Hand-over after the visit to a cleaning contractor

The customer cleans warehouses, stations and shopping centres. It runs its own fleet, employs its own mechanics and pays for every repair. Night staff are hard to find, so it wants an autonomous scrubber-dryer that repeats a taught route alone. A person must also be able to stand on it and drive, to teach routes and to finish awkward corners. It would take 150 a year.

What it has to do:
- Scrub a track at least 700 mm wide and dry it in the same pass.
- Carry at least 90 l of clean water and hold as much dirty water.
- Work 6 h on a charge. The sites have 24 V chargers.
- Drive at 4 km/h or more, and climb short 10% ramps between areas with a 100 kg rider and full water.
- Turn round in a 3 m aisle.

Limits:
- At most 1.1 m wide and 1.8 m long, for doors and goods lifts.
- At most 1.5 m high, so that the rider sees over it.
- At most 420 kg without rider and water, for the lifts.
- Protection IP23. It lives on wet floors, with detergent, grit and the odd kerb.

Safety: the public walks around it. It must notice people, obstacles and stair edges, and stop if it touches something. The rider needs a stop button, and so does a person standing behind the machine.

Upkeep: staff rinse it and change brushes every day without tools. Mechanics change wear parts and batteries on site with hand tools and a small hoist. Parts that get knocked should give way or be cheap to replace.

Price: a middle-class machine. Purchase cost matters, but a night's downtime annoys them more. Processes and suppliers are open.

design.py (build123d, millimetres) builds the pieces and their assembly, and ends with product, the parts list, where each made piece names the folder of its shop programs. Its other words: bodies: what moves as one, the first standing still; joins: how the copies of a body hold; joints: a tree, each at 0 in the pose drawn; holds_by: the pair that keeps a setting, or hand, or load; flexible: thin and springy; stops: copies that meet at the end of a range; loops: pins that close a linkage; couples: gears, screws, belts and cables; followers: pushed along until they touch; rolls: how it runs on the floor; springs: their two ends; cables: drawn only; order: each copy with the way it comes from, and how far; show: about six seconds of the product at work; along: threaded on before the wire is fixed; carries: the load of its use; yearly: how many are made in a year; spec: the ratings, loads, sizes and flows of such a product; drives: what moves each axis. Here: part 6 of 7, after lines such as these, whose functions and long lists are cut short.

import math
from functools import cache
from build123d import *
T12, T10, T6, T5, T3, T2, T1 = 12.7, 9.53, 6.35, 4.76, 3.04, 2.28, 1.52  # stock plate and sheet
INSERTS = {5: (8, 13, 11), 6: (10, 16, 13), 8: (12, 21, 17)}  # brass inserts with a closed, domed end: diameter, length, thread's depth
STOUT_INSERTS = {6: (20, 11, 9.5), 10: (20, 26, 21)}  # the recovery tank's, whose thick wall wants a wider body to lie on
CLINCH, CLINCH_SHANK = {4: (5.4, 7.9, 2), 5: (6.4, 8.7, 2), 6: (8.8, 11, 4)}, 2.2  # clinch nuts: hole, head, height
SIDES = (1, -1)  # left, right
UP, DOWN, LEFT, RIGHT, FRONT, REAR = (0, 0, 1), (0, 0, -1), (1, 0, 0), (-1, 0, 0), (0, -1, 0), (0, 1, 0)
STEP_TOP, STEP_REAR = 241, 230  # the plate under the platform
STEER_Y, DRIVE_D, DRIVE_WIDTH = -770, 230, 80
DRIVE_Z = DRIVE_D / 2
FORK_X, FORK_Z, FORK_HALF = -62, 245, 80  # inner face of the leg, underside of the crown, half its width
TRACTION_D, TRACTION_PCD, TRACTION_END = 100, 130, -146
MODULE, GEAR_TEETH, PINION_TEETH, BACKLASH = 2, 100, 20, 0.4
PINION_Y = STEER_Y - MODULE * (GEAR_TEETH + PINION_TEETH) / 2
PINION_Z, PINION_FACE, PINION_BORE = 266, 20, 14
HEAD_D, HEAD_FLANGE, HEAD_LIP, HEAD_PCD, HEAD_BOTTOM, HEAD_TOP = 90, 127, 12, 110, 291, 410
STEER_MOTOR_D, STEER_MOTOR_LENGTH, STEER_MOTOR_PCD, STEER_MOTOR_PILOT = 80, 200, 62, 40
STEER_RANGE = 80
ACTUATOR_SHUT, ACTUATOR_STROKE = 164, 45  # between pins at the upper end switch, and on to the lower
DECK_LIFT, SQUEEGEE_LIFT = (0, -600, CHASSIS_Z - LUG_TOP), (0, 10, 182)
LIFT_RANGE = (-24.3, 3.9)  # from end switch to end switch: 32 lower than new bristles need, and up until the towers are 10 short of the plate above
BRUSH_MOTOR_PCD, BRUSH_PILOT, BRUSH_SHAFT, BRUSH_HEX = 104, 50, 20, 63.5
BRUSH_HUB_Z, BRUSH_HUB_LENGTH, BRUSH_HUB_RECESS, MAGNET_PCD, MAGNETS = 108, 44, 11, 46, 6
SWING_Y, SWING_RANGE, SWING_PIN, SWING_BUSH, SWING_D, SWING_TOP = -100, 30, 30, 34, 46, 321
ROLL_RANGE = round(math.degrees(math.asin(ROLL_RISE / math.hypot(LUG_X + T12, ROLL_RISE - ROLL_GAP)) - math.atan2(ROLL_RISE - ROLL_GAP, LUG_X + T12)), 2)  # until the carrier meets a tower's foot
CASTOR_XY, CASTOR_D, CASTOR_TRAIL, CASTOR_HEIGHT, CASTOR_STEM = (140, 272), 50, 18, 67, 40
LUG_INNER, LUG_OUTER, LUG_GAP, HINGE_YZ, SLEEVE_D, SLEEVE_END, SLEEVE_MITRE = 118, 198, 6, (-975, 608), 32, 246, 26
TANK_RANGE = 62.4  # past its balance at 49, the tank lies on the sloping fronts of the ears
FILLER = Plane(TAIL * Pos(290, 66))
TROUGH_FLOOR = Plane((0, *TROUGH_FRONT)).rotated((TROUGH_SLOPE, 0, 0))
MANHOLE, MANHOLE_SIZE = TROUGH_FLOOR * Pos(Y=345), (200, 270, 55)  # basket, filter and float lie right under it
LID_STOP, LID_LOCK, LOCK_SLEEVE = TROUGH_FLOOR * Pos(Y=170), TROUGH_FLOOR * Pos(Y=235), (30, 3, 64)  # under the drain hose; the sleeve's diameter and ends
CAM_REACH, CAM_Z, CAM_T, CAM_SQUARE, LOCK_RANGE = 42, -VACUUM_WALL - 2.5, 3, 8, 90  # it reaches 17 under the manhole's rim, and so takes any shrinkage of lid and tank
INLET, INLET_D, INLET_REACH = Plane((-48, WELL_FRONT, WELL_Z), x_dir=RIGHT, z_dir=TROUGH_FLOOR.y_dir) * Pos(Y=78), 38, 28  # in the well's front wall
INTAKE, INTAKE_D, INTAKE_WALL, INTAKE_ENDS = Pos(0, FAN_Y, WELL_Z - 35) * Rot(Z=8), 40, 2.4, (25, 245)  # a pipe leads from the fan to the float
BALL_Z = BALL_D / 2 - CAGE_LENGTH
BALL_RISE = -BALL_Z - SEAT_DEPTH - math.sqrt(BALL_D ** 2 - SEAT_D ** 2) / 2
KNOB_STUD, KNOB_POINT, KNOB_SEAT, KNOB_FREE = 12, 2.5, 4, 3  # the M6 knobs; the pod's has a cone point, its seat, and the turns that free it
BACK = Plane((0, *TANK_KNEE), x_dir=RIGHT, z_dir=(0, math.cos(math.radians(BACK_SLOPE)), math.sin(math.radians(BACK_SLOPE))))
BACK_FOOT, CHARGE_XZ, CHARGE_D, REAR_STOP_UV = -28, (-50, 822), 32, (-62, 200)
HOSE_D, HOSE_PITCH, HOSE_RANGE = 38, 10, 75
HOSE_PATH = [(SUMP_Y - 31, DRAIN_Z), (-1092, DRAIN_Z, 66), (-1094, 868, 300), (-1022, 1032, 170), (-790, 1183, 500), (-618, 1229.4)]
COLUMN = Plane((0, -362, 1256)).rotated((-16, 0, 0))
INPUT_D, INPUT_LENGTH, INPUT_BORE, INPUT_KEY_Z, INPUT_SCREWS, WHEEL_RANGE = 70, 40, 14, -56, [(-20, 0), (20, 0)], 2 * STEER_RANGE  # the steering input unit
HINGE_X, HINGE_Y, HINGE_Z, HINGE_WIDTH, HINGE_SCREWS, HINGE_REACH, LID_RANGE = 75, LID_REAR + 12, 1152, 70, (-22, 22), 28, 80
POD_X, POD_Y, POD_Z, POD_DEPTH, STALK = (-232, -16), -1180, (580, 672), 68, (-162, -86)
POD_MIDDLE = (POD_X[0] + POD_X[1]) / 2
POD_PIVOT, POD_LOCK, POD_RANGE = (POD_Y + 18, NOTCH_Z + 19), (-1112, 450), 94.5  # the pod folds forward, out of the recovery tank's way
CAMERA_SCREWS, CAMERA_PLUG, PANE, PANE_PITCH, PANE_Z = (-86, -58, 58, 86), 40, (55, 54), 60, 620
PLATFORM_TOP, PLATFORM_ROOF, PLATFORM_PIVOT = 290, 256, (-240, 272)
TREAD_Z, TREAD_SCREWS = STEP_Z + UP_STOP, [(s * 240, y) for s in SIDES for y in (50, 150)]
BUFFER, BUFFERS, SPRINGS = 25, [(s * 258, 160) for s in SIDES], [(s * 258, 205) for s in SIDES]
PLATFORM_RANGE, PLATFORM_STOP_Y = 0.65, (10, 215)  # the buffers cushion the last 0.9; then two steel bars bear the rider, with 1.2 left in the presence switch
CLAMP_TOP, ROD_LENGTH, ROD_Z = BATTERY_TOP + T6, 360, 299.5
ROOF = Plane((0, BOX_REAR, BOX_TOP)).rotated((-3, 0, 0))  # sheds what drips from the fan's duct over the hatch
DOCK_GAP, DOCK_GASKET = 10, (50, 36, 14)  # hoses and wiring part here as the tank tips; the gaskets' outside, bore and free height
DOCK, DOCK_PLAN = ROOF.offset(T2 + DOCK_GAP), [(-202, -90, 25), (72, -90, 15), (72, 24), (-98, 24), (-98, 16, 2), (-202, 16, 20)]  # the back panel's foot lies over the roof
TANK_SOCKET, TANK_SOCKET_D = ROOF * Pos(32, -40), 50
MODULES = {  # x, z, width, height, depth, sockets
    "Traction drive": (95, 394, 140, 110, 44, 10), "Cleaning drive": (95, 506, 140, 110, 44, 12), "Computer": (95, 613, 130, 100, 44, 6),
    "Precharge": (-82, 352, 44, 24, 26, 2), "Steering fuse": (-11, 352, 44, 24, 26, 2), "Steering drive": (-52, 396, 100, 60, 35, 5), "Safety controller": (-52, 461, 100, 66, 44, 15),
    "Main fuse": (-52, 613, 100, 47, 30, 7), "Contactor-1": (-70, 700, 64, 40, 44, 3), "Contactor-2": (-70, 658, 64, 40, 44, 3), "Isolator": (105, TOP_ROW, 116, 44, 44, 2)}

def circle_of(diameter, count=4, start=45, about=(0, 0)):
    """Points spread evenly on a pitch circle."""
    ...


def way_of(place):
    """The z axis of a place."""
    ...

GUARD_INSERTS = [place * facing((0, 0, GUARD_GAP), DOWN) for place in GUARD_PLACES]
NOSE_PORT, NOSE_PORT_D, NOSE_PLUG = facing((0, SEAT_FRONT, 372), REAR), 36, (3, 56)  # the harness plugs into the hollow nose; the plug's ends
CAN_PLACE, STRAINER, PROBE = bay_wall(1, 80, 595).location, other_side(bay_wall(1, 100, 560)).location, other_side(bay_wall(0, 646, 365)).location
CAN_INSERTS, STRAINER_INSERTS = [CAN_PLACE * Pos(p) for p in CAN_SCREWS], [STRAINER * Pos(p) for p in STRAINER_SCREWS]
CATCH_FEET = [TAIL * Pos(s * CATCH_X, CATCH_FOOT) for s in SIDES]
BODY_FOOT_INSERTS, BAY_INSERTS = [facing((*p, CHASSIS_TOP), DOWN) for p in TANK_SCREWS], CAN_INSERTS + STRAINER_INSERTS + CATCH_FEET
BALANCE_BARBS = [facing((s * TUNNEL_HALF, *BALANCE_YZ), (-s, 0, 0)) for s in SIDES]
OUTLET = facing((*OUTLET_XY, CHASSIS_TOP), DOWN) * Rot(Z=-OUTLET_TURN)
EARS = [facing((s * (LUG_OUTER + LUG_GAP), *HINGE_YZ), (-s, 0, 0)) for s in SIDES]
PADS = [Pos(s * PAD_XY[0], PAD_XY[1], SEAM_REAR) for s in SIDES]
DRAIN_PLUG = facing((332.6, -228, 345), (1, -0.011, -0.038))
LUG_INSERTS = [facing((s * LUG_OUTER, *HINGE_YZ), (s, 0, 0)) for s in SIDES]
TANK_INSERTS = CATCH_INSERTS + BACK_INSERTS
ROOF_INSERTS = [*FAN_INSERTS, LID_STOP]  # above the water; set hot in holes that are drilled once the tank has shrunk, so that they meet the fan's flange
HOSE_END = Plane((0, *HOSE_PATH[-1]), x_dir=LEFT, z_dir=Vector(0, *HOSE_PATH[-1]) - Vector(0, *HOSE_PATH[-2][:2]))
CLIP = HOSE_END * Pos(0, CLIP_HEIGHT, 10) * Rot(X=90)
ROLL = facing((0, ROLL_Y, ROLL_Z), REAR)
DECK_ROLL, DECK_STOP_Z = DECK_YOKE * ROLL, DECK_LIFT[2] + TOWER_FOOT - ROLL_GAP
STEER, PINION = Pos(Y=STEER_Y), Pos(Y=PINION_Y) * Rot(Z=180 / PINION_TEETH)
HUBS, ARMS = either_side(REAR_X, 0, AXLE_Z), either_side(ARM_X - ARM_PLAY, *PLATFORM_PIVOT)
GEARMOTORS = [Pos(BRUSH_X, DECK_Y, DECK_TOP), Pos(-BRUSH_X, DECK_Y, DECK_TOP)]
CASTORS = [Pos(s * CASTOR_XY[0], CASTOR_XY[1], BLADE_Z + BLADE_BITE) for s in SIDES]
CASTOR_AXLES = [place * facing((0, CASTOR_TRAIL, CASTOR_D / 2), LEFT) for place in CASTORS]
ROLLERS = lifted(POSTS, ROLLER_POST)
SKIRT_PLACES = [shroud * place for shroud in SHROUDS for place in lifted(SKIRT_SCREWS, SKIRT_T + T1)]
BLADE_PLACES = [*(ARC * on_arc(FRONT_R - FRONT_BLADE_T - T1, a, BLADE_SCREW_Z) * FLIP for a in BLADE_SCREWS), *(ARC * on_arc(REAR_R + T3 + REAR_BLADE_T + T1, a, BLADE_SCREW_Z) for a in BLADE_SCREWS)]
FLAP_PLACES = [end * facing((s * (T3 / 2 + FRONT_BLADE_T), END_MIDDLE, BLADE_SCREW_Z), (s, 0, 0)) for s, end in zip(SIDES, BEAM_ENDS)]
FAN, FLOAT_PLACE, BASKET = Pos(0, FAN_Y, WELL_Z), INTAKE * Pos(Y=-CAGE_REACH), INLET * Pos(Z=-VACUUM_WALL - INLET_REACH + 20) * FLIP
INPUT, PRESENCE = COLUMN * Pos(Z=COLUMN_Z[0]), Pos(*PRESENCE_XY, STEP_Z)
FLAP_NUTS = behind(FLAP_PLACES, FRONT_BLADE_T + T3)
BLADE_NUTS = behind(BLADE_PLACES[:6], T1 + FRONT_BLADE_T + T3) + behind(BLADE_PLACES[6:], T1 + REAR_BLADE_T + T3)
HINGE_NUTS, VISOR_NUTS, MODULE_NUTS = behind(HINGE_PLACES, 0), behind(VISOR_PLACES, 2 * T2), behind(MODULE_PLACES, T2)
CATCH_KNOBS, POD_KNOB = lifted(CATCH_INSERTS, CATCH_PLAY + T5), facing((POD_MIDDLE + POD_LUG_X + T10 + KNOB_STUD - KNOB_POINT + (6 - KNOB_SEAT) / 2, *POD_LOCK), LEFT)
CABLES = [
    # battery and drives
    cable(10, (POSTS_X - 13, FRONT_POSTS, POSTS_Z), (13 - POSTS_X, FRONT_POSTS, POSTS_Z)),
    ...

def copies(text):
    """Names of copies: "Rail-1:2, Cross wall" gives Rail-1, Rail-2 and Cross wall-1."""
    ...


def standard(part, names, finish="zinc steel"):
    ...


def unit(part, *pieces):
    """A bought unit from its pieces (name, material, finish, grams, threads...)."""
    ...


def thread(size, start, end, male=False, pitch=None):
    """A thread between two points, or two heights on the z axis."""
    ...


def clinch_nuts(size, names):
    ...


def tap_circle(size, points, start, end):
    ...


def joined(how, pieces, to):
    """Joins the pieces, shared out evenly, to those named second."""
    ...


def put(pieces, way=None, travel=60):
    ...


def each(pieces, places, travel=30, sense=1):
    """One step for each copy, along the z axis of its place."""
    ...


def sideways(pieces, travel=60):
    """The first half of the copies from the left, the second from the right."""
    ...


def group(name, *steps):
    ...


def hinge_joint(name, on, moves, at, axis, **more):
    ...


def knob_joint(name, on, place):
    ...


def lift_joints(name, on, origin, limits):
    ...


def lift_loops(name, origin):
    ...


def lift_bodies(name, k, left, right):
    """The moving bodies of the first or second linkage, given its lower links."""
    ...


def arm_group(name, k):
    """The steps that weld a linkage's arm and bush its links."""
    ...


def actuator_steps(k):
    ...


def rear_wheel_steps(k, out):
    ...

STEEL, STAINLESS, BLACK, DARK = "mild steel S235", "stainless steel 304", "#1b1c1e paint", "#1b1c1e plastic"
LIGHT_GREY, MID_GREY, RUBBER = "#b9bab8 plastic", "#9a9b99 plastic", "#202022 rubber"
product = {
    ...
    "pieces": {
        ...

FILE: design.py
        **standard("ISO7380 M5x20", "Cowl screw, Screen screw, Pedal screw", "stainless steel"),
        **standard("ISO7040 M8", "Buffer nut, Clamp nut, Rod nut, Stop nut"),
        **standard("ISO7089 M8", "Knob washer, Tank washer", "stainless steel"),
        **standard("DIN6799 8", "Pin clip", "stainless steel"),
        **standard(f"ROD M8x{ROD_LENGTH}", "Tie rod"),
        **standard("STANDOFF M3x10", "Standoff"),
        **unit("disc magnet 6 x 3, magnetised across its diameter", ("Sensor magnet", "NdFeB", "nickel", 0.6)),
        **standard("MAGNET 10x3", "Hub magnet", "nickel"),
        **standard("BEARING 6205", "Wheel bearing inner, Wheel bearing outer", "steel"),
        **unit("sealed ball bearing 6207, 35 x 72 x 17", ("Steering bearing inner", "bearing steel", "steel", 100), ("Steering bearing outer", "bearing steel", "steel", 190)),
        **standard("BEARING 6002", "Column bearing inner, Column bearing outer", "steel"),
        **unit("large washer ISO 7093 M6", ("Shaft washer", "mild steel", "zinc steel", 3)),
        **unit("large washer ISO 7093 M6, stainless", ("Flap washer", STAINLESS, "stainless steel", 3)),
        **unit("large washer ISO 7093 M8", ("Hub washer", STAINLESS, "stainless steel", 6)),
        **unit("large washer ISO 7093 M10", ("Axle washer", "mild steel", "zinc steel", 12)),
        **unit("large washer ISO 7093 M12", ("Swing washer", "mild steel", "zinc steel", 22)),
        "Column circlip": {"bought": "shaft circlip DIN 471 15 x 1", "material": "spring steel", "finish": "blackened steel", "grams": 1, "flexible": True},
        **unit("parallel key DIN 6885 A 5 x 5 x 16", ("Small key", "steel C45", "steel", 3)),
        **unit("parallel key DIN 6885 A 6 x 6 x 25", ("Big key", "steel C45", "steel", 7)),
        **unit("shoulder screw ISO 7379 10 x 10, M8", *((name, "alloy steel", "zinc steel", 20, thread(8, 0, -13, True)) for name in ("Lug screw", "Tower screw"))),
        **unit("shoulder screw ISO 7379 10 x 16, M8", ("Eye screw", "stainless steel", "stainless steel", 25, thread(8, 0, -13, True))),
        **unit("shoulder screw ISO 7379 10 x 25, M8", ("Roller screw", "stainless steel", "stainless steel", 30, thread(8, 0, -13, True))),
        **unit("shoulder screw ISO 7379 8 x 35, M6", ("Lift stop", "stainless steel", "stainless steel", 21, thread(6, 0, -11, True))),
        **unit("shoulder screw ISO 7379 12 x 30, M10", ("Tank pivot", "stainless steel", "stainless steel", 52, thread(10, 0, -16, True))),
        **unit("shoulder screw ISO 7379 12 x 40, M10", ("Platform pivot", "stainless steel", "stainless steel", 60, thread(10, 0, -16, True))),
        **unit("socket screw M6 x 20 with captive washer 18", ("Nose screw", "stainless steel", "stainless steel", 10, thread(6, 0, -18.4, True))),
        **unit("flanged plastic bush 10 x 12, flange 18", ("Link bush", "filled PA6", "dark grey plastic", 1)),
        **unit("flanged plastic bush 20 x 23, flange 30", ("Roll bush", "filled PA6", "dark grey plastic", 3)),
        **unit("flanged plastic bush 30 x 34, flange 42", ("Swing bush", "filled PA6", "dark grey plastic", 8)),
        **unit("turnbuckle M10 with two rod ends and lock nuts, 190 to 210 between eyes", ("Turnbuckle", STAINLESS, "stainless steel", 270)),
        **unit("quarter-turn latch M22, long housing, sealed IP65, with folding ring", ("Latch housing", STAINLESS, BLACK, 140, thread(22, -3, 12, True, 1.5)),
               ("Latch spindle", STAINLESS, BLACK, 80, thread(5, CAM_Z - CAM_T + 0.3, CAM_Z + 9))),
        **unit("flat latch cam 42, square hole 8", ("Latch cam", STAINLESS, "stainless steel", 22)),
        **unit("screw-in foot 20 x 6, M6 x 8", ("Lid stop", "PA6 on a stainless stud", DARK, 5, thread(6, 0, -8, True))),
        **clinch_nuts(4, "Module nut"), **clinch_nuts(5, "Visor nut"), **clinch_nuts(6, "Blade nut, Flap nut, Hinge nut"),
        **unit("blind self-clinching nut M5", ("Drip nut", "hardened stainless steel", "stainless steel", 3, thread(5, -CLINCH_SHANK, 6))),
        **unit("knurled closed-end insert M5 for polyethylene", *((name, "brass", "brass", 3, thread(5, 0, -INSERTS[5][2])) for name in ("Trim insert", "Guard insert", "Console insert"))),
        **unit("knurled closed-end insert M6 for polyethylene, set hot", *((name, "brass", "brass", 6, thread(6, 0, -INSERTS[6][2])) for name in ("Roof insert", "Scanner insert"))),
        **unit("knurled closed-end insert M6 for rotomoulding", *((name, "brass", "brass", 6, thread(6, 0, -INSERTS[6][2])) for name in ("Bay insert", "Nose insert"))),
        **unit("knurled closed-end insert M6 with a 20 mm body for rotomoulding", ("Tank insert", "brass", "brass", 17, thread(6, 0, -STOUT_INSERTS[6][2]))),
        **unit("knurled closed-end insert M8 for rotomoulding", ("Foot insert", "brass", "brass", 10, thread(8, 0, -INSERTS[8][2]))),
        **unit("knurled closed-end insert M10 with a 20 mm body for rotomoulding", ("Lug insert", "brass", "brass", 45, thread(10, 0, -STOUT_INSERTS[10][2]))),
        **unit("weld nut DIN 929 M8", ("Weld nut", STAINLESS, "stainless steel", 6, thread(8, 0, 6.5))),
        **unit("panel nut M22 x 1.5", ("Switch nut", "brass", "nickel", 7, thread(22, 0, 3, pitch=1.5))),
        **unit("panel nut M22 x 1.5, stainless", ("Latch nut", STAINLESS, "stainless steel", 6, thread(22, 0, 3, pitch=1.5))),
        **unit("panel nut M12 x 1", ("Presence nut", "brass", "nickel", 3, thread(12, 0, 3, pitch=1))),
        **unit("panel nut M32 x 1.5", ("Socket nut", "brass", "nickel", 25, thread(CHARGE_D, 0, 5, pitch=1.5))),
        **unit("lock nut M50 x 1.5", ("Gland nut", "PA6", DARK, 10, thread(TANK_SOCKET_D, 0, 6, pitch=1.5))),
        **unit("docking socket M50 with guide cone, IP65 when mated, 2 x 80 A, 2 x 40 A and 26 x 5 A", ("Tank socket", "PA6", DARK, 160, thread(TANK_SOCKET_D, T2, -12, True, 1.5))),
        **unit("docking plug M50, floating by 4, with sprung contacts 2 x 80 A, 2 x 40 A and 26 x 5 A", ("Tank plug", "PA6", DARK, 190, thread(TANK_SOCKET_D, T2 + DOCK_GAP, T2 + DOCK_GAP + 15, True, 1.5))),
        **unit("round flange socket 36, IP67, 37 x 5 A", ("Nose socket", "PA6", DARK, 70, thread(NOSE_PORT_D, NOSE_PLUG[0], NOSE_PLUG[0] + 14, True, 2))),
        **unit("round cable plug with coupling ring M36, IP67, 37 x 5 A", ("Nose plug", "PA6", DARK, 90, thread(NOSE_PORT_D, NOSE_PLUG[0], NOSE_PLUG[0] + 14, pitch=2))),
        **unit("cable plug M12, 8 pins, IP67", ("Camera plug", "PA6", DARK, 15, thread(12, 2, 10, pitch=1))),
        **unit("blanking grommet 90", ("Nose blank", "rubber EPDM", RUBBER, 35)),
        **unit("star knob 40 with M8 x 20 stud", ("Star knob", "PA6-GF30 on a stainless stud", DARK, 30, thread(8, 0, -20, True))),
        **unit(f"star knob 32 with M6 x {KNOB_STUD} stud", ("Catch knob", "PA6-GF30 on a stainless stud", DARK, 15, thread(6, 0, -KNOB_STUD, True))),
        **unit(f"star knob 32 with M6 x {KNOB_STUD} stud, cone point", ("Pod knob", "PA6-GF30 on a stainless stud", DARK, 15, thread(6, 0, KNOB_POINT - KNOB_STUD, True))),
        **unit("shoulder screw 8 x 6, M6", ("Pod pivot", "stainless steel", "stainless steel", 10, thread(6, 0, -11, True))),
        **unit("push-in panel stud 6, M5", ("Guard stud", STAINLESS, "stainless steel", 5, thread(5, 0, -8, True))),
        **unit("panel grommet 14 x 6", ("Guard grommet", "rubber EPDM", RUBBER, 2)),
        **unit("steering wheel 310, three spokes, polyurethane on a steel core, for a four-screw hub", ("Hand wheel", "polyurethane", DARK, 950)),
        **unit("wheel 210 x 70, non-marking, for two 6205", ("Rear wheel", "aluminium", BLACK, 1400), ("Rear tyre", "polyurethane", "#3c3d40 plastic", 1500)),
        **unit("roller 80 x 24, polyurethane, plain bore 10", ("Roller", "polyurethane", "#77787a plastic", 110)),
        **unit("swivel castor 50 with M10 x 40 stem, 60 kg", ("Castor stem", STAINLESS, "stainless steel", 60, thread(10, CASTOR_HEIGHT, CASTOR_HEIGHT + CASTOR_STEM, True)),
               ("Castor fork", STAINLESS, "stainless steel", 70), ("Castor wheel", "polyurethane", "#77787a plastic", 45)),
        **unit("wheel motor 24 V 500 W, geared 28:1, with 230 x 80 tyre, spring brake and encoder",
               ("Traction gearbox", "steel", BLACK, 6500, *tap_circle(8, circle_of(TRACTION_PCD, 6, 0), FORK_X, FORK_X + 16)), ("Traction motor", "steel", BLACK, 3400),
               ("Traction brake", "steel", "zinc steel", 750), ("Traction encoder", "PA6", DARK, 40), ("Drive hub", "cast iron", BLACK, 6500), ("Drive tyre", "polyurethane", "#55565a plastic", 1800)),
        **unit("geared motor 24 V 100 W, 45 rpm, 15 N m", ("Steering motor", "steel", BLACK, 4200, *tap_circle(6, circle_of(STEER_MOTOR_PCD), 0, 13)),
               ("Steering motor shaft", "steel", "steel", 110, thread(6, PINION_Z + 0.5, PINION_Z + 16))),
        **unit("absolute magnetic angle sensor 24 V, CAN, 90 flange", ("Angle sensor", "aluminium", "anodised aluminium", 120)),
        **unit("steering input unit 24 V 2 W, two channels on CAN, hollow shaft 14, with 3 N m friction brake and end stops",
               ("Wheel sensor", "aluminium", "anodised aluminium", 380), ("Wheel sensor rotor", "steel", "steel", 70)),
        **unit(f"linear actuator 24 V 60 W, 1500 N, self-locking to 3000 N, {ACTUATOR_SHUT} shut, stroke {ACTUATOR_STROKE}, with end switches and potentiometer", ("Actuator", "aluminium", BLACK, 1150), ("Actuator rod", STAINLESS, "stainless steel", 200)),
        **unit("right-angle geared motor 24 V 350 W, 160 rpm", ("Brush gearbox", "aluminium", BLACK, 3600, *tap_circle(8, circle_of(BRUSH_MOTOR_PCD), 0, 19)), ("Brush motor", "steel", BLACK, 5600),
               ("Brush shaft", "steel", "steel", 300, thread(8, BRUSH_HUB_Z + BRUSH_HUB_RECESS + 0.5, BRUSH_HUB_Z + BRUSH_HUB_RECESS + 21))),
        **unit("disc brush 406, polypropylene", ("Brush", "PP", DARK, 1900), ("Bristles", "PP bristles", DARK, 900), ("Brush keeper", "steel", "zinc steel", 45)),
        **unit("solenoid water valve 24 V 8 W, two outlets", ("Water valve", "PA6", DARK, 190)),
        **unit("elbow nozzle M8, 10 tail", ("Nozzle", "acetal", "white plastic", 6, thread(8, 0, -8, True))),
        **unit("line strainer with shut-off cock and screw-on bowl, 10 tails", ("Strainer", "PP", "grey plastic", 160)),
        **unit("optical level probe 5 V 0.1 W in rubber sleeve", ("Level probe", "rubber EPDM", RUBBER, 12)),
        **unit("diaphragm water pump 24 V 30 W, 3 l/min", ("Water pump", "PA6", DARK, 620)),
        **unit("detergent can 1.3 l with dosing pump 24 V 5 W", ("Detergent can", "HDPE", "white plastic", 420)),
        **unit("spin-weld hose tail 13", ("Balance tail", "HDPE", "white plastic", 4)),
        **unit("spin-weld hose elbow 10", ("Outlet elbow", "HDPE", "white plastic", 9)),
        **unit("spin-weld hose tail 38", ("Drain tail", "HDPE", MID_GREY, 12)),
        **unit("spin-weld through-wall hose tail 38", ("Inlet tail", "HDPE", DARK, 22)),
        **unit("pipe elbow 40, fusion socket and 50 spigot", ("Intake elbow", "HDPE", DARK, 70)),
        **unit("push-on debris basket 84 x 150, collar 38", ("Debris basket", "PP", DARK, 65)),
        **standard("ORING 37.5x2.5", "Basket seal", RUBBER), **standard("ORING 39.5x2.5", "Float seal", RUBBER),
        **unit("filler plug 50, vented", ("Filler cap", "rubber EPDM", RUBBER, 50)),
        **unit("push-in bumper 30 x 4", ("Tank pad", "rubber EPDM", RUBBER, 4)),
        **unit("push-on edge seal, sponge lip", ("Lid seal", "rubber EPDM", RUBBER, 70)),
        **unit("cable grommet 40 x 34", ("Box grommet", "rubber EPDM", RUBBER, 5)),
        **unit("cable grommet 40 x 34 for 6 mm plate", ("Step grommet", "rubber EPDM", RUBBER, 7)),
        **unit("cable grommet 30 x 24", ("Hose grommet", "rubber EPDM", RUBBER, 5)),
        **unit("cable grommet 56 x 50", ("Chassis grommet", "rubber EPDM", RUBBER, 9)),
        **unit("rubber plug 16", ("Drain plug", "rubber EPDM", "#55565a rubber", 5)),
        **unit("corrugated drain hose, 38 outside, with two vulcanised-on cuffs", ("Drain hose", "rubber EPDM", "#404144 rubber", 420), ("Hose cuff", "rubber EPDM", "#9a9b99 rubber", 60)),
        **unit("screw-on hose cuff 38", *((name, "rubber EPDM", RUBBER, 50) for name in ("Suction cuff", "Exhaust cuff"))),
        **unit("drain plug 38", ("Hose cap", "PP", DARK, 30)),
        **unit("worm-drive hose clip 40-60", ("Hose clamp", STAINLESS, "stainless steel", 24)),
        **unit("snap-in pipe clip 52", ("Hose clip", "PA6", DARK, 8)),
        **unit("weld elbow 38.1 x 1.5, long tangents", ("Suction elbow", STAINLESS, BLACK, 170)),
        **unit("bypass vacuum motor 24 V 570 W, 160 mbar", ("Vacuum motor", "steel", "zinc steel", 2800)),
        **unit("push-on float shut-off 40, with pull-off cap", ("Float cage", "PP", DARK, 83), ("Float ball", "PP", "white plastic", 15)),
        **unit("filter sleeve 48 x 74 x 50, open-cell", ("Fan filter", "foam", "black foam", 6)),
        **unit("torque hinge 70 x 76, 20 N m, with stop", ("Hinge base", "zinc", BLACK, 110), ("Hinge leaf", "zinc", BLACK, 110)),
        **unit("rubber buffer 25 x 25, 55 Shore A, one M8 stud", ("Buffer plate", "steel", "zinc steel", 14, thread(8, 0, 16, True)), ("Buffer", "rubber NR", RUBBER, 13)),
        **unit("7 inch touch screen 24 V 8 W, IP65", ("Screen", "ABS", DARK, 520), ("Screen glass", "glass", "#10151c plastic", 70)),
        **unit("emergency stop 22, twist release, 2 NC, in a low yellow guard", ("Emergency stop", "PA6", "#f0b400 plastic", 60, thread(22, 0, -14, True, 1.5)), ("Stop head", "PA6", "#c8141e plastic", 15)),
        **unit("key switch 22, 24 V 5 A", ("Key switch", "zinc", "chrome", 70, thread(22, 0, -14, True, 1.5))),
        **unit("push button 22, 24 V 5 A", ("Horn button", "PA6", DARK, 35, thread(22, 0, -14, True, 1.5))),
        **unit("foot pedal 5 V, Hall sensor", ("Pedal", "PA6", DARK, 320)),
        **unit("plunger switch M12 x 1, 24 V, 2 NO, 1.5 to trip, 5.5 travel", ("Presence switch", "brass", "nickel", 45, thread(12, 0, 20, True, 1)), ("Presence plunger", STAINLESS, "stainless steel", 9)),
        **unit("charge socket 30 V 80 A, M32, two poles and an inhibit contact, with cap", ("Charge socket", "PA6", DARK, 140, thread(CHARGE_D, 0, -14, True, 1.5))),
        **unit("safety contact edge 30 x 22, 470 long, self-adhesive", ("Front contact edge", "rubber EPDM", RUBBER, 220), ("Side contact edge", "rubber EPDM", RUBBER, 220)),
        **unit("ultrasonic sensor 24 V 1 W in rubber sleeve", ("Sonar", "rubber EPDM", RUBBER, 45)),
        **unit("optical drop-off sensor 24 V 1 W in rubber sleeve", ("Cliff sensor", "rubber EPDM", RUBBER, 45)),
        **unit("blue LED warning lamp 24 V 3 W in rubber sleeve", ("Lamp", "rubber EPDM", RUBBER, 40), ("Lamp lens", "PC", "#1e64ff plastic", 8)),
        **unit("electronic horn 24 V 2 W, 95 dB at 1 m, IP67, in rubber sleeve", ("Horn", "rubber EPDM", RUBBER, 60)),
        **unit("safety laser scanner 24 V 4 W, in a corner housing", *((f"{side} scanner", "aluminium", BLACK, 650) for side in ("Left", "Right")), ("Scanner display", "PC", "#e8581c plastic", 2)),
        **unit("3D camera 24 V 5 W", ("Camera", "aluminium", BLACK, 620, *(thread(5, (u, POD_Z[1] - T2 - PANE_Z, T6 - 20), (u, POD_Z[1] - T2 - PANE_Z - 9, T6 - 20)) for u in CAMERA_SCREWS),
                                    thread(12, (0, -36, -24), (0, -44, -24), True, 1)),
               ("Camera pane", "glass", "#b8e6c4 plastic", 13)),
        **unit("lithium iron phosphate battery 12.8 V 330 Ah in a steel case, with protection and thermistor", ("Battery", "steel", "#2c2d30 paint", 42500)),
        **unit("insulating battery post cap 26, cable entry on top", ("Plus cap", "rubber EPDM", "#a01c1c rubber", 7)),
        **unit("insulating battery post cap 26, cable entry at the side", ("Post cap", "rubber EPDM", RUBBER, 7)),
        **unit("traction drive 24 V 90 A, with brake output and two torque-off inputs", ("Traction drive", "aluminium", "anodised aluminium", 1300)),
        **unit("five-channel motor drive 24 V 90 A, with two torque-off inputs", ("Cleaning drive", "aluminium", "anodised aluminium", 1300)),
        **unit("steering servo drive 24 V 15 A, with two torque-off inputs", ("Steering drive", "aluminium", "anodised aluminium", 300)),
        **unit("fanless computer 24 V 25 W, with inertial sensor, modem and 24 V sensor ports", ("Computer", "aluminium", BLACK, 1100)),
        **unit("two-channel safety controller 24 V 4 W", ("Safety controller", "PC", "#f0b400 plastic", 380)),
        **unit("fuse holder with 20 A fuse, 32 V", ("Steering fuse", "PA6", DARK, 30)),
        **unit("two-pole battery isolator 48 V 250 A, with extended knob", ("Isolator", "PA6", "#c8141e plastic", 480)),
        **unit("main contactor 24 V 150 A, with mirror contact", ("Contactor", "PA6", DARK, 430)),
        **unit("precharge resistor 15 ohm 50 W, with diode", ("Precharge", "aluminium", "anodised aluminium", 45)),
        **unit("fuse block, 125 A main, 80 A charge and 10 A control", ("Main fuse", "PA6", DARK, 110)),
    },
    "bodies": {
        "frame": copies("Chassis plate"),
        "fork": copies("Kingpin, Kingpin spacer, Kingpin cap, Cap screw-1:3, Sensor magnet, Steering bearing inner-1:2, Fork, Steering gear, Fork screw-1:4, Traction gearbox, Traction motor, Traction brake, Traction encoder, Traction screw-1:6"),
        "drive wheel": copies("Drive hub, Drive tyre"),
        "pinion": copies("Steering motor shaft, Pinion, Small key, Shaft washer, Shaft screw"),
        "left wheel": copies("Rear wheel-1, Rear tyre-1, Wheel bearing outer-1:2"),
        "right wheel": copies("Rear wheel-2, Rear tyre-2, Wheel bearing outer-3:4"),
        **lift_bodies("deck", 0, "Lift link-3, Link bush-5:6", "Lift link-4, Link bush-7:8"),
        "deck": copies("Yoke-2, Roll pin-2, Axle washer-4, Axle screw-4, Lift tower-1:2, Tower screw-1:4"),
        "brush deck": copies("Deck plate, Roll bush-3:4, Deck skirt-1:2, Skirt band-1:2, Skirt screw-1:10, Brush gearbox-1:2, Brush motor-1:2, Brush motor screw-1:8, Water valve, Valve screw-1:2, Nozzle-1:2"),
        **{f"{side} brush": copies(f"Brush shaft-{k}, Big key-{k}, Brush hub-{k}, Hub magnet-{MAGNETS * (k - 1) + 1}:{MAGNETS * k}, Hub washer-{k}, Hub screw-{k}, Brush-{k}, Bristles-{k}, Brush keeper-{k}") for k, side in ((1, "left"), (2, "right"))},
        "swing": copies("Swing plate, Swing pin, Swing rib, Swing washer, Swing screw, Lift lug-3:4, Anchor lug-3:4, Lug screw-5:6, Eye screw-1, Eye screw-3, Actuator pin-3, Pin clip-3"),
        **lift_bodies("squeegee", 1, "Turnbuckle-1", "Turnbuckle-2"),
        "squeegee": copies("Yoke, Roll pin, Axle washer-3, Axle screw-3, Lift tower-3:4, Tower screw-5:6, Eye screw-2, Eye screw-4"),
        "beam": copies("Carrier, Roll housing, Roll bush-1:2, Castor lug-1:2, Castor stem-1:2, Castor nut-1:4, Beam top, Front wall, Rear wall, Beam end-1:2, Roller post-1:2, Suction elbow, Weld nut-1:2, "
                       "Front blade, Rear blade, Front band, Rear band, Blade screw-1:12, Blade nut-1:12, End flap-1:2, Flap washer-1:2, Flap screw-1:2, Flap nut-1:2, Roller screw-1:2, Knob washer-1:2, Star knob-1:2"),
        **{f"{name.lower()} {k}": [f"{name}-{k}"] for name in ("Roller", "Castor fork", "Castor wheel") for k in (1, 2)},
        "tank": copies("Recovery tank, Lug insert-1:2, Tank pivot-1:2, Tank insert-1:6, Roof insert-1:5, Inlet tail, Debris basket, Basket seal, Suction cuff-2:3, Exhaust cuff-2, Drain tail, Hose cuff-1, Hose clamp-1, "
                       "Intake elbow, Intake pipe, Float cage, Float seal, Fan filter, Fan gasket, Vacuum motor, Fan screw-1:4, Lid seal, Lid stop, Back panel, Panel screw-1:4, Hinge nut-1:4, Hinge base-1:2, "
                       "Hinge screw-1:4, Charge socket, Socket nut, Emergency stop-2, Stop head-2, Switch nut-4, Hose stub-3:4, Dock gasket-1:2, Tank plug, Gland nut-2"),
        "left catch": copies("Catch knob-1"), "right catch": copies("Catch knob-2"), "pod knob": copies("Pod knob"),
        "pod": copies("Pod front, Pod hood, Pod visor, Pod lug-1:2, Pod pivot-1:2, Visor screw-1:2, Visor nut-1:2, Camera, Camera plug, Camera pane-1:3, Camera screw-1:4"),
        "float": copies("Float ball"),
        "lock": copies("Latch spindle, Latch cam, Latch screw"),
        "platform": copies("Platform, Tread plate, Tread screw-1:4, Lift stop-1:2, Pedal, Pedal screw-1:2"),
        "plunger": copies("Presence plunger"),
        "lid": copies("Lid, Lock sleeve, Latch housing, Latch nut, Console insert, Column plate, Front console rib, Rear console rib, Console bar-1:2, Hinge plate, "
                      "Hinge leaf-1:2, Leaf screw-1:4, Hose clip, Clip screw, Column housing, Column screw-1:4, Column bearing outer-1:2, Wheel sensor, Input screw-1:2, Cowl gasket, Column cowl, Cowl screw-1:2, "
                      "Screen, Screen glass, Screen screw-1:4, Emergency stop, Stop head, Key switch, Horn button, Switch nut-1:3"),
        "hose end": copies("Drain hose, Hose cuff-2, Hose cap"),
        "hand wheel": copies("Hand wheel, Wheel hub, Wheel washer-1:4, Wheel screw-1:4, Column shaft, Column bearing inner-1:2, Column circlip, Wheel sensor rotor, Small key-2:3, Shaft washer-2, Shaft screw-2"),
    },
    "joins": [
        # MIG fillet welds
        *joined("weld", "Rail-1:2, Cross wall, Cheek-1:2, Lift lug-1:2, Anchor lug-1:2, Battery stop-1:6, Nose bracket-1:2", "Chassis plate"),
        *joined("weld", "Cheek-1:2, Cross wall, Axle stay-1:2, Platform stop-1:2, Swing housing", "Step plate"), *joined("weld", "Swing housing", "Chassis plate"),
        *joined("weld", "Rail-1:2, Cheek-1:2", "Cross wall"),
        *joined("weld", "Stub axle-1:2", "Cheek-1:2"), *joined("weld", "Stub axle-1:2", "Axle stay-1:2"), *joined("weld", "Pivot boss-1:2", "Cheek-1:2"),
        *joined("weld", "Lift link-1:2, Lift link-5:6", "Cross tube-1:2"), *joined("weld", "Lift crank-1:4", "Cross tube-1:2"),
        *joined("weld", "Swing pin, Swing rib, Lift lug-3:4, Anchor lug-3:4", "Swing plate"), *joined("weld", "Swing rib", "Swing pin"),
        *joined("weld", "Lift tower-3:4, Roll pin", "Yoke"), *joined("weld", "Lift tower-1:2, Roll pin-2", "Yoke-2"), *joined("weld", "Roll housing, Castor lug-1:2", "Carrier"),
        *joined("weld", "Front console rib, Rear console rib", "Column plate"), *(join for to in ("Front console rib", "Rear console rib", "Hinge plate") for join in joined("weld", "Console bar-1:2", to)),
        # TIG welds
        *joined("weld", "Front wall, Rear wall, Beam end-1:2, Roller post-1:2, Suction elbow, Weld nut-1:2", "Beam top"),
        *joined("weld", "Pod hood, Pod lug-1:2", "Pod front"), *joined("weld", "Box frame, Box roof, Box foot-1:2", "Electronics box"), *joined("weld", "Hose stub-1:4", "Box roof, Back panel"),
        # spin welds in polyethylene
        *joined("weld", "Balance tail-1:2, Outlet elbow", "Solution tank"), *joined("weld", "Drain tail, Inlet tail", "Recovery tank"),
        # hot-gas welds in polyethylene, all round
        *joined("weld", "Ear sleeve-1:2", "Solution tank"), *joined("weld", "Intake elbow", "Recovery tank"), *joined("weld", "Lock sleeve", "Lid"),
        # socket fusion
        *joined("weld", "Intake pipe", "Intake elbow"),
        # the inserts are screwed to the moulds, and the wall closes over them; their knurl is left undrawn
        *joined("overmould", "Foot insert-1:6, Bay insert-1:6", "Solution tank"), *joined("overmould", "Lug insert-1:2, Tank insert-1:6", "Recovery tank"),
        *joined("overmould", "Console insert", "Lid"), *joined("overmould", "Nose insert-1:6", "Nose"),
        # these go in hot, and the wall melts into their knurl, which is left undrawn
        *joined("press", "Trim insert-1:11, Scanner insert-1:4", "Nose"), *joined("press", "Roof insert-1:5", "Recovery tank"), *joined("press", "Guard insert-1:4", "Left guard, Right guard"),
        # clinched: the sheet flows into a knurl and an undercut, which are left undrawn
        *joined("press", "Blade nut-1:12", "Front wall, Rear wall"), *joined("press", "Hinge nut-1:4", "Back panel"),
        *joined("press", "Standoff-1:4, Module nut-1:22", "Electronics box"), *joined("press", "Visor nut-1:2", "Pod visor"),
        *joined("press", "Flap nut-1:2", "Beam end-1:2"), *joined("press", "Drip nut-1:2", "Box roof"),
        # rubber and foam, pushed in or on by hand
        *joined("press", "Filler cap, Drain plug, Level probe, Tank pad-1:2", "Solution tank"), *joined("press", "Lid seal", "Recovery tank"), *joined("press", "Fan filter", "Float cage"),
        *joined("press", "Sonar-1:3, Cliff sensor-1:2, Lamp, Horn, Nose blank-1:2, Guard grommet-1:4", "Nose"), *joined("press", "Guard stud-1:4", "Guard grommet-1:4"),
        *joined("press", "Box grommet-1:2", "Electronics box, Hatch"), *joined("press", "Plus cap, Post cap-1:3", "Battery-1:2"),
        *joined("press", "Chassis grommet-1:2, Step grommet", "Chassis plate, Cross wall, Step plate"), *joined("press", "Hose grommet", "Cross wall"),
        # bearings, and bushes whose oversize as sold is left undrawn
        *joined("press", "Wheel bearing outer-1:4", "Rear wheel-1:2"), *joined("press", "Steering bearing outer-1:2", "Steering housing"),
        *joined("press", "Column bearing outer-1:2", "Column housing"),
        *joined("press", "Link bush-1:12", "Lift link-1:6"), *joined("press", "Swing bush-1:2, Roll bush-1:4", "Swing housing, Roll housing, Deck plate"),
        # hoses; basket and float pull off by hand, to be rinsed
        *joined("press", "Hose cap", "Hose cuff-2"), *joined("press", "Hose cuff-1, Suction cuff-3", "Drain tail, Inlet tail"), *joined("press", "Suction cuff-1, Exhaust cuff-1, Suction cuff-2, Exhaust cuff-2", "Hose stub-1:4"),
        *joined("clamp", "Hose clamp-1:3", "Hose cuff-1, Suction cuff, Exhaust cuff"),
        *joined("press", "Basket seal, Float seal", "Debris basket, Float cage"), *joined("press", "Basket seal, Float seal", "Inlet tail, Intake pipe"),
        # epoxy, retaining compound, adhesive tape and magnets
        *joined("glue", "Column bearing inner-1:2", "Column shaft"), *joined("glue", "Sensor magnet", "Kingpin cap"), *joined("glue", f"Hub magnet-1:{2 * MAGNETS}", "Brush hub-1:2"),
        *joined("glue", "Front contact edge, Side contact edge-1:2", "Front edge rail, Side edge rail-1:2"), *joined("glue", "Dock gasket-1:2", "Back panel"),
        *joined("magnet", f"Hub magnet-1:{2 * MAGNETS}", "Brush keeper-1:2"),
    ],
    "joints": [
        hinge_joint("steering", "frame", "fork", (0, STEER_Y, HEAD_BOTTOM), UP, range=[-STEER_RANGE, STEER_RANGE]),
        hinge_joint("pinion", "frame", "pinion", (0, PINION_Y, PINION_Z), UP),
        hinge_joint("traction", "fork", "drive wheel", (0, STEER_Y, DRIVE_Z), LEFT),
        *(hinge_joint(f"{side} wheel", "frame", f"{side} wheel", place.position, LEFT) for side, place in zip(("left", "right"), HUBS)),
        *lift_joints("deck", "frame", DECK_LIFT, LIFT_RANGE),
        hinge_joint("deck tilt", "deck", "brush deck", DECK_ROLL.position, REAR, range=[-ROLL_RANGE, ROLL_RANGE], holds_by="load"),
        *(hinge_joint(f"{side} brush", "brush deck", f"{side} brush", place.position, UP) for side, place in zip(("left", "right"), GEARMOTORS)),
        # on a radius under 1.7 m the blades no longer span the brushes' track, and the controller shuts the water valve
        hinge_joint("swing", "frame", "swing", (0, SWING_Y, STEP_TOP), UP, range=[-SWING_RANGE, SWING_RANGE], holds_by="load"),
        *lift_joints("squeegee", "swing", SQUEEGEE_LIFT, LIFT_RANGE),
        hinge_joint("beam tilt", "squeegee", "beam", ROLL.position, REAR, range=[-ROLL_RANGE, ROLL_RANGE], holds_by="load"),
        *(hinge_joint(f"roller {k}", "beam", f"roller {k}", place.position, UP) for k, place in enumerate(ROLLERS, 1)),
        *(hinge_joint(f"castor swivel {k}", "beam", f"castor fork {k}", (place * Pos(Z=CASTOR_HEIGHT)).position, UP) for k, place in enumerate(CASTORS, 1)),
        *(hinge_joint(f"castor wheel {k}", f"castor fork {k}", f"castor wheel {k}", place.position, LEFT) for k, place in enumerate(CASTOR_AXLES, 1)),
        # to reach the batteries: drain the tank, loosen three knobs, fold the camera pod forward, and tip the tank by its grips
        knob_joint("pod knob", "frame", POD_KNOB), *(knob_joint(f"{side} catch", "tank", place) for side, place in zip(("left", "right"), CATCH_KNOBS)),
        hinge_joint("pod", "frame", "pod", (POD_MIDDLE, *POD_PIVOT), LEFT, range=[0, POD_RANGE], holds_by=["Pod knob-1", "Pod lug-1"], after={"pod knob": 360 * KNOB_FREE}),
        hinge_joint("tank", "frame", "tank", (0, *HINGE_YZ), LEFT, range=[0, TANK_RANGE], holds_by=["Catch knob-1", "Tank catch-1"],
                    after={"pod knob": 360 * KNOB_FREE, "pod": POD_RANGE, "left catch": 360, "right catch": 360}),
        {"name": "float", "type": "slide", "on": "tank", "moves": "float", "at": list((FLOAT_PLACE * Pos(Z=BALL_Z)).position), "axis": list(UP), "range": [0, round(BALL_RISE, 2)], "holds_by": "load"},
        # unclipped, the hose bends all along and reaches down to a floor drain
        hinge_joint("drain hose", "tank", "hose end", (0, *HOSE_PATH[2][:2]), LEFT, range=[0, HOSE_RANGE], flexes="Drain hose-1", holds_by=["Hose clip-1", "Hose cuff-2"]),
        hinge_joint("lid", "tank", "lid", (0, HINGE_Y, HINGE_Z), RIGHT, range=[0, LID_RANGE], holds_by=["Hinge base-1", "Hinge leaf-1"], after={"drain hose": HOSE_RANGE, "lock": LOCK_RANGE}),
        hinge_joint("lock", "lid", "lock", (LID_LOCK * Pos(Z=LOCK_SLEEVE[2] / 2)).position, way_of(LID_LOCK), range=[0, LOCK_RANGE], holds_by=["Latch cam-1", "Lid seal-1"], after={"drain hose": HOSE_RANGE}),
        # the hand wheel turns only its sensor; the motor steers in every mode
        hinge_joint("hand wheel", "lid", "hand wheel", COLUMN.origin, COLUMN.z_dir, range=[-WHEEL_RANGE, WHEEL_RANGE], holds_by=["Wheel sensor-1", "Wheel sensor rotor-1"]),
        hinge_joint("platform", "frame", "platform", (0, *PLATFORM_PIVOT), RIGHT, range=[0, PLATFORM_RANGE]),
        {"name": "plunger", "type": "slide", "on": "frame", "moves": "plunger", "at": list(PRESENCE.position), "axis": list(UP), "range": [-5, 0.5]},
    ],
    "loops": lift_loops("deck", DECK_LIFT) + lift_loops("squeegee", SQUEEGEE_LIFT),
    "couples": [{"follows": "pinion", "drive": "steering", "ratio": -GEAR_TEETH / PINION_TEETH, "between": ["Pinion-1", "Steering gear-1"]}],
    "stops": [{"joint": "swing", "at": -SWING_RANGE, "between": ["Swing plate-1", "Swing stop-1"]}, {"joint": "swing", "at": SWING_RANGE, "between": ["Swing plate-1", "Swing stop-2"]},
              {"joint": "beam tilt", "at": -ROLL_RANGE, "between": ["Carrier-1", "Lift tower-3"]}, {"joint": "beam tilt", "at": ROLL_RANGE, "between": ["Carrier-1", "Lift tower-4"]},
              *({"joint": "deck tilt", "at": -s * ROLL_RANGE, "between": ["Deck plate-1", f"Lift tower-{k}"]} for k, s in enumerate(SIDES, 1)),
              {"joint": "tank", "at": 0, "between": ["Recovery tank-1", "Tank pad-1"]}, {"joint": "tank", "at": TANK_RANGE, "between": ["Recovery tank-1", "Solution tank-1"]},
              {"joint": "pod", "at": 0, "between": ["Pod front-1", "Pod foot-1"]}, {"joint": "pod", "at": POD_RANGE, "between": ["Pod front-1", "Nose-1"]},
              {"joint": "lid", "at": 0, "between": ["Lid-1", "Lid stop-1"]}, {"joint": "lid", "at": LID_RANGE, "between": ["Hinge leaf-1", "Back panel-1"]},
              {"joint": "platform", "at": 0, "between": ["Lift stop-1", "Step plate-1"]}, {"joint": "platform", "at": PLATFORM_RANGE, "between": ["Tread plate-1", "Platform stop-1"]},
              *({"joint": "lock", "at": at, "between": ["Latch spindle-1", "Latch housing-1"]} for at in (0, LOCK_RANGE)),
              *({"joint": "plunger", "at": at, "between": ["Presence plunger-1", "Presence switch-1"]} for at in (-5, 0.5)),
              *({"joint": "hand wheel", "at": s * WHEEL_RANGE, "between": ["Wheel sensor rotor-1", "Wheel sensor-1"]} for s in SIDES),
              *({"joint": "float", "at": at, "between": ["Float ball-1", "Float cage-1"]} for at in (0, round(BALL_RISE, 2)))],
    "followers": [{"joint": "plunger", "between": ["Presence plunger-1", "Tread plate-1"], "toward": 1}],
    "springs": [{"copy": f"Platform spring-{k}", "from": ["frame", [*p, STEP_TOP]], "to": ["platform", [*p, TREAD_Z]]} for k, p in enumerate(SPRINGS, 1)],

    "drives": [
        {"joint": "steering", "by": ["Steering motor-1", "Steering motor shaft-1"], "rated": 70, "peak": 140, "speed": 54},
        {"joint": "traction", "by": ["Traction gearbox-1", "Drive hub-1"], "rated": 38, "peak": 110, "speed": 690, "brake": True},
        # the actuators have no brake, but screws that lock themselves
        {"joint": "deck lift", "by": ["Actuator-1", "Actuator rod-1"], "rated": 1500, "peak": 2000, "speed": 7, "brake": True},
        {"joint": "squeegee lift", "by": ["Actuator-2", "Actuator rod-2"], "rated": 1500, "peak": 2000, "speed": 7, "brake": True},
        *({"joint": f"{side} brush", "by": [f"Brush gearbox-{k}", f"Brush shaft-{k}"], "rated": 17, "peak": 35, "speed": 960} for k, side in ((1, "left"), (2, "right"))),
    ],
    "rolls": {"along": list(FRONT), "wheels": [["traction", "Drive tyre-1"], ["left wheel", "Rear tyre-1"], ["right wheel", "Rear tyre-2"]], "driven_by": "traction"},
    "carries": [{"on": ["Platform-1"], "newtons": 1000}],
    "cables": CABLES,
    "order": [
        # Every screw in metal that has no lock nut goes in with medium threadlocker, but for those of hatch, blades, knobs and lid.
        # the chassis is welded upside down
        put("Chassis plate"), put("Anchor lug-1:2", DOWN), put("Lift lug-1:2", DOWN), put("Cross wall", DOWN), put("Rail-1:2", DOWN), put("Cheek-1:2", DOWN), put("Nose bracket-1:2", DOWN),
        group("step", put("Step plate"), put("Swing housing", UP), put("Platform stop-1:2", UP), put("Axle stay-1:2", DOWN)), put("@step", DOWN, 250),
        *sideways("Stub axle-1:2", 150), *sideways("Pivot boss-1:2"), put("Battery stop-1:6", UP),
        put("Swing bush-1", DOWN, 30), put("Swing bush-2", UP, 45), put("Swing stop-1:2", DOWN), put("Stop nut-1:2", UP),
        put("Chassis grommet", UP), put("Chassis grommet-2, Hose grommet", FRONT), put("Step grommet", DOWN), put("Tie rod-1:2", UP), put("Rod nut-1:2", DOWN),
        *rear_wheel_steps(1, LEFT), *rear_wheel_steps(2, RIGHT),
        # steering
        group("head", put("Steering housing"), put("Steering bearing inner-1, Steering bearing outer-1", DOWN), put("Kingpin spacer", UP, 120), put("Steering bearing inner-2, Steering bearing outer-2", UP)),
        put("@head", DOWN, 160), put("Housing screw-1:4", UP),
        group("steering motor", put("Steering motor, Steering motor shaft"), put("Small key", Plane(PINION).x_dir, 15)), put("@steering motor", UP, 80),
        put("Steering motor screw-1:4", DOWN), put("Pinion", DOWN), put("Shaft washer", DOWN), put("Shaft screw", DOWN),
        group("fork", put("Fork"), put("Kingpin", UP), put("Steering gear", UP, 140), put("Fork screw-1:4", DOWN),
              put("Traction gearbox, Traction motor, Traction brake, Traction encoder, Drive hub, Drive tyre", LEFT, 220), put("Traction screw-1:6", RIGHT, 100)),
        put("@fork", DOWN, 200), {"put": ["Pinion shield-1"], "path": [[0, 0, -2], [0, -200, 0]]}, put("Shield screw-1:2", DOWN),
        group("cap", put("Kingpin cap"), put("Sensor magnet", UP)), put("@cap", UP), put("Cap screw-1:3", UP), put("Angle sensor", UP), put("Sensor screw-1:4", UP),
        put("Water pump", DOWN, 120), put("Pump screw-1:2", DOWN),
        # the deck's linkage
        arm_group("deck", 0), put("@deck arm", DOWN, 150), *sideways("Lug screw-1:2", 30), *actuator_steps(0),
        group("deck left link", put("Lift link-3"), put("Link bush-5:6", RIGHT, 15)), group("deck right link", put("Lift link-4"), put("Link bush-7:8", LEFT, 15)),
        # solution tank
        group("solution tank", put("Solution tank"), *each("Ear sleeve-1:2", EARS, 80, -1), *each("Balance tail-1:2, Outlet elbow", [*BALANCE_BARBS, OUTLET], 15),
              *each("Foot insert-1:6, Bay insert-1:6, Tank pad-1:2, Filler cap, Drain plug, Level probe", [*BODY_FOOT_INSERTS, *BAY_INSERTS, *PADS, FILLER.location, DRAIN_PLUG, PROBE])),
        put("@solution tank", UP, 520), put("Tank washer-1:6", DOWN, 300), put("Tank screw-1:6", DOWN, 300),
        # brush deck
        *(group(f"brush motor {k}", put(f"Brush gearbox-{k}, Brush motor-{k}, Brush shaft-{k}"), put(f"Big key-{k}", LEFT, 15)) for k in (1, 2)),
        *(group(f"brush hub {k}", put(f"Brush hub-{k}"), put(f"Hub magnet-{MAGNETS * (k - 1) + 1}:{MAGNETS * k}", DOWN)) for k in (1, 2)),
        group("deck yoke", put("Yoke-2"), put("Roll pin-2", REAR, 30), *sideways("Lift tower-1:2")),
        group("deck", put("Deck plate"), put("Roll bush-3", FRONT, 30), put("Roll bush-4", REAR, 30), put("@deck yoke", FRONT, 90), put("Axle washer-4", REAR), put("Axle screw-4", REAR),
              put("Deck skirt-1:2", DOWN, 90), put("Skirt band-1:2", DOWN, 90), *each("Skirt screw-1:10", SKIRT_PLACES),
              put("@deck left link", LEFT), put("@deck right link", RIGHT), *sideways("Tower screw-3:4"),
              put("Nozzle-1:2", UP), put("Water valve", UP), put("Valve screw-1:2", UP),
              put("@brush motor 1", UP, 80), put("@brush motor 2", UP, 80), put("Brush motor screw-1:8", DOWN), put("@brush hub 1", DOWN), put("@brush hub 2", DOWN), put("Hub washer-1:2", DOWN), put("Hub screw-1:2", DOWN)),
        put("@deck", DOWN, 260), *({"put": [f"Tower screw-{k}"], "path": [[s * 35, 0, 0], [0, -230, 0], [0, 0, -280]]} for k, s in enumerate(SIDES, 1)), *sideways("Lug screw-3:4", 30),
        *(put(f"Brush-{k}, Bristles-{k}, Brush keeper-{k}", DOWN, 80) for k in (1, 2)),
        # squeegee
        arm_group("squeegee", 1),
        *(group(f"castor {k}", put(f"Castor stem-{k}, Castor fork-{k}, Castor wheel-{k}"), put(f"Castor nut-{k}", UP)) for k in (1, 2)),
        group("yoke", put("Yoke"), put("Roll pin", REAR, 30), *sideways("Lift tower-3:4")),
        group("carrier", put("Carrier"), put("Roll housing", UP), put("Castor lug-1:2", UP), put("Roll bush-1", FRONT, 30), put("Roll bush-2", REAR, 30), put("@castor 1", DOWN), put("@castor 2", DOWN), put("Castor nut-3:4", UP),
              put("@yoke", FRONT, 90), put("Axle washer-3", REAR), put("Axle screw-3", REAR)),
        group("swing", put("Swing plate"), put("Swing pin", DOWN, 120), put("Swing rib", DOWN), put("Anchor lug-3:4", DOWN), put("Lift lug-3:4", DOWN), put("@squeegee arm", DOWN, 150), *sideways("Lug screw-5:6"), *actuator_steps(1),
              put("@carrier", DOWN, 150), *sideways("Tower screw-5:6"), *sideways("Turnbuckle-1:2", 30), *sideways("Eye screw-1:4", 40)),
        put("@swing", DOWN, 260), put("Swing washer", UP), put("Swing screw", UP),
        # platform
        put("Presence switch, Presence plunger", DOWN), put("Presence nut", UP), *(put(f"Buffer plate-{k}, Buffer-{k}", UP) for k in (1, 2)), put("Buffer nut-1:2", DOWN), put("Platform spring-1:2", UP),
        group("platform", put("Platform"), put("Tread plate", DOWN, 120), put("Tread screw-1:4", UP), put("Pedal", UP), put("Pedal screw-1:2", UP)),
        {"put": ["@platform"], "path": [[0, 0, 18], [0, 700, 0]]}, *sideways("Platform pivot-1:2"), put("Lift stop-1:2", DOWN),
        group("front wall", put("Front wall"), *each("Blade nut-1:6", BLADE_NUTS[:6])), group("rear wall", put("Rear wall"), *each("Blade nut-7:12", BLADE_NUTS[6:])),
        *(group(f"beam end {k}", put(f"Beam end-{k}"), put(f"Flap nut-{k}", way_of(place), 20)) for k, place in enumerate(FLAP_NUTS, 1)),
        group("beam", put("Beam top"), put("Weld nut-1:2", DOWN), put("Suction elbow", UP), put("Roller post-1:2", UP), put("@front wall", DOWN), put("@rear wall", REAR), put("@beam end 1", DOWN), put("@beam end 2", DOWN),
              *each("End flap-1:2, Flap washer-1:2, Flap screw-1:2", 3 * FLAP_PLACES, 50),
              put("Front blade", DOWN), put("Front band", DOWN), put("Rear blade", REAR), put("Rear band", REAR), *each("Blade screw-1:12", BLADE_PLACES), put("Roller-1:2", UP), put("Roller screw-1:2", UP)),
        put("@beam", REAR, 300), put("Knob washer-1:2", UP), put("Star knob-1:2", UP),
        # battery and electronics
        group("roof", put("Box roof"), put("Drip nut-1:2", -ROOF.z_dir), put("Hose stub-1:2", -ROOF.z_dir)),
        group("box", put("Electronics box"), put("Box foot-1:2", DOWN), put("Box frame", REAR), put("@roof", UP), put("Standoff-1:4", FRONT), put("Module nut-1:22", FRONT), put("Box grommet", FRONT),
              put("Tank socket", ROOF.z_dir), {"put": ["Gland nut-1"], "path": [list(ROOF.z_dir * -30), [0, 150, 0]]}, *(put(name, -ROOF.z_dir) for name in ("Exhaust cuff", "Hose clamp-3", "Suction cuff", "Hose clamp-2")),
              put(", ".join(MODULES), REAR, 120), put("Module screw-1:22", REAR, 120), put("Function board", REAR, 120), put("Board screw-1:4", REAR, 120)),
        put("@box", UP, 480), put("Box screw-1:4", DOWN, 120),
        put("Battery-1:2", UP, 480), put("Battery clamp", UP, 150), put("Clamp nut-1:2", UP), put("Plus cap, Post cap-1:3", UP), put("Drip plate", ROOF.z_dir), put("Drip screw-1:2", ROOF.z_dir),
        group("hatch", put("Hatch"), put("Box grommet-2", REAR)), put("Hatch gasket", REAR), put("@hatch", REAR, 320), put("Hatch screw-1:8", REAR),
        *each("Strainer, Detergent can", [STRAINER, CAN_PLACE]), *each("Strainer screw-1:2, Can screw-1:2", STRAINER_INSERTS + CAN_INSERTS, 80),
        # recovery tank and lid
        group("back panel", put("Back panel"), put("Hose stub-3:4", DOCK.z_dir), put("Dock gasket-1:2", -DOCK.z_dir), put("Tank plug", -DOCK.z_dir, 80), put("Gland nut-2", DOCK.z_dir),
              put("Suction cuff-2, Exhaust cuff-2", DOCK.z_dir, 40), put("Hinge nut-1:4", FRONT), put("Charge socket", REAR, 90), put("Socket nut", FRONT, 90),
              put("Emergency stop-2, Stop head-2", BACK.z_dir), put("Switch nut-4", -BACK.z_dir)),
        group("intake", put("Intake elbow"), put("Intake pipe", -Plane(INTAKE).y_dir)), group("basket", put("Debris basket"), put("Basket seal", -way_of(BASKET), 20)),
        group("float", put("Float cage, Float ball"), put("Float seal", Plane(INTAKE).y_dir, 20), put("Fan filter", DOWN, 100)),
        group("recovery tank", put("Recovery tank"), put("Drain tail", FRONT), {"put": ["@intake"], "path": [[0, 0, -15], [-20, -226, 0], [0, 0, 114], [0, -56, 0], [0, 0, 300]]},
              put("Inlet tail", way_of(INLET), 45), put("Suction cuff-3", way_of(INLET), 40),
              *each("Lug insert-1:2, Tank insert-1:6, Roof insert-1:5", LUG_INSERTS + TANK_INSERTS + ROOF_INSERTS), put("Lid stop", way_of(LID_STOP)),
              put("Fan gasket", UP, 200), put("Vacuum motor", UP, 200), put("Fan screw-1:4", UP, 200), put("Lid seal", way_of(MANHOLE)), put("@back panel", REAR, 220), put("Panel screw-1:4", BACK.z_dir),
              {"put": ["@float"], "path": [list(Plane(INTAKE).y_dir * -26), [0, 0, 300]]}, {"put": ["@basket"], "path": [list(way_of(INLET) * -32), list(way_of(MANHOLE) * 200)]}),
        put("@recovery tank", UP, 260), *sideways("Tank pivot-1:2", 80), put("Tank catch-1:2", REAR), *each("Catch screw-1:2, Catch knob-1:2", CATCH_FEET + CATCH_KNOBS),
        group("column", put("Column housing"), put("Column bearing inner-1, Column bearing outer-1", -COLUMN.z_dir), put("Column bearing inner-2, Column bearing outer-2", COLUMN.z_dir),
              put("Column shaft", COLUMN.z_dir, 130), put("Column circlip", -COLUMN.z_dir), put("Small key-3", LEFT, 15)),
        group("hand wheel", put("Wheel hub"), put("Hand wheel", COLUMN.z_dir), put("Wheel washer-1:4", COLUMN.z_dir), put("Wheel screw-1:4", COLUMN.z_dir)),
        group("console", put("Column plate"), put("Front console rib, Rear console rib", -COLUMN.z_dir), *sideways("Console bar-1:2"), put("Hinge plate", UP)),
        group("lid", put("Lid"), put("Lock sleeve", way_of(LID_LOCK), 80), put("Console insert", way_of(CLIP)), {"put": ["@console"], "path": [list(COLUMN.z_dir * -11), [0, -11, -2], [0, 0, -160]]},
              put("Latch housing, Latch spindle", way_of(LID_LOCK), 100), *(put(name, -way_of(LID_LOCK)) for name in ("Latch nut", "Latch cam", "Latch screw")),
              put("@column", COLUMN.z_dir, 90), put("Column screw-1:4", COLUMN.z_dir),
              put("Wheel sensor, Wheel sensor rotor", -COLUMN.z_dir, 150), put("Input screw-1:2", -COLUMN.z_dir, 120),
              put("Cowl gasket", COLUMN.z_dir, 100), put("Column cowl", COLUMN.z_dir, 100), put("Cowl screw-1:2", COLUMN.z_dir, 80),
              put("Screen, Screen glass", UP), put("Screen screw-1:4", UP), put("Emergency stop, Stop head", UP), put("Key switch, Horn button", UP), put("Switch nut-1:3", DOWN, 100),
              put("Hose clip", way_of(CLIP)), put("Clip screw", way_of(CLIP), 80), put("Small key-2", LEFT, 15), put("@hand wheel", COLUMN.z_dir), put("Shaft washer-2", COLUMN.z_dir), put("Shaft screw-2", COLUMN.z_dir),
              put("Hinge base-1, Hinge leaf-1", REAR), put("Hinge base-2, Hinge leaf-2", REAR), put("Leaf screw-1:4", REAR)),
        {"put": ["@lid"], "path": [list(TROUGH_FLOOR.y_dir * 30), [0, 0, 220]]}, put("Hinge screw-1:4", REAR),
        group("drain hose", put("Drain hose, Hose cuff-1:2"), put("Hose clamp", REAR)), put("@drain hose", FRONT, 290), put("Hose cap", HOSE_END.z_dir, 22),
        # the nose is wired on the bench, up to its socket; it goes on last, and comes off first, with the machine on its wheels
        group("visor", put("Pod visor"), *each("Visor nut-1:2", VISOR_NUTS, 20)),
        group("pod", put("Pod front"), put("Pod hood", REAR), put("Pod lug-1:2", REAR), put("Camera, Camera pane-1:3", REAR, 100), put("Camera screw-1:4", UP), put("@visor", REAR), *sideways("Visor screw-1:2", 20),
              put("Pod foot", DOWN), *sideways("Pod pivot-1:2", 20), put("Pod knob", LEFT, 20)),
        *(group(f"{side} guard", put(f"{side.title()} guard"), *each(f"Guard insert-{k + 1}:{k + 2}, Guard stud-{k + 1}:{k + 2}", 2 * GUARD_INSERTS[k:k + 2])) for side, k in (("left", 0), ("right", 2))),
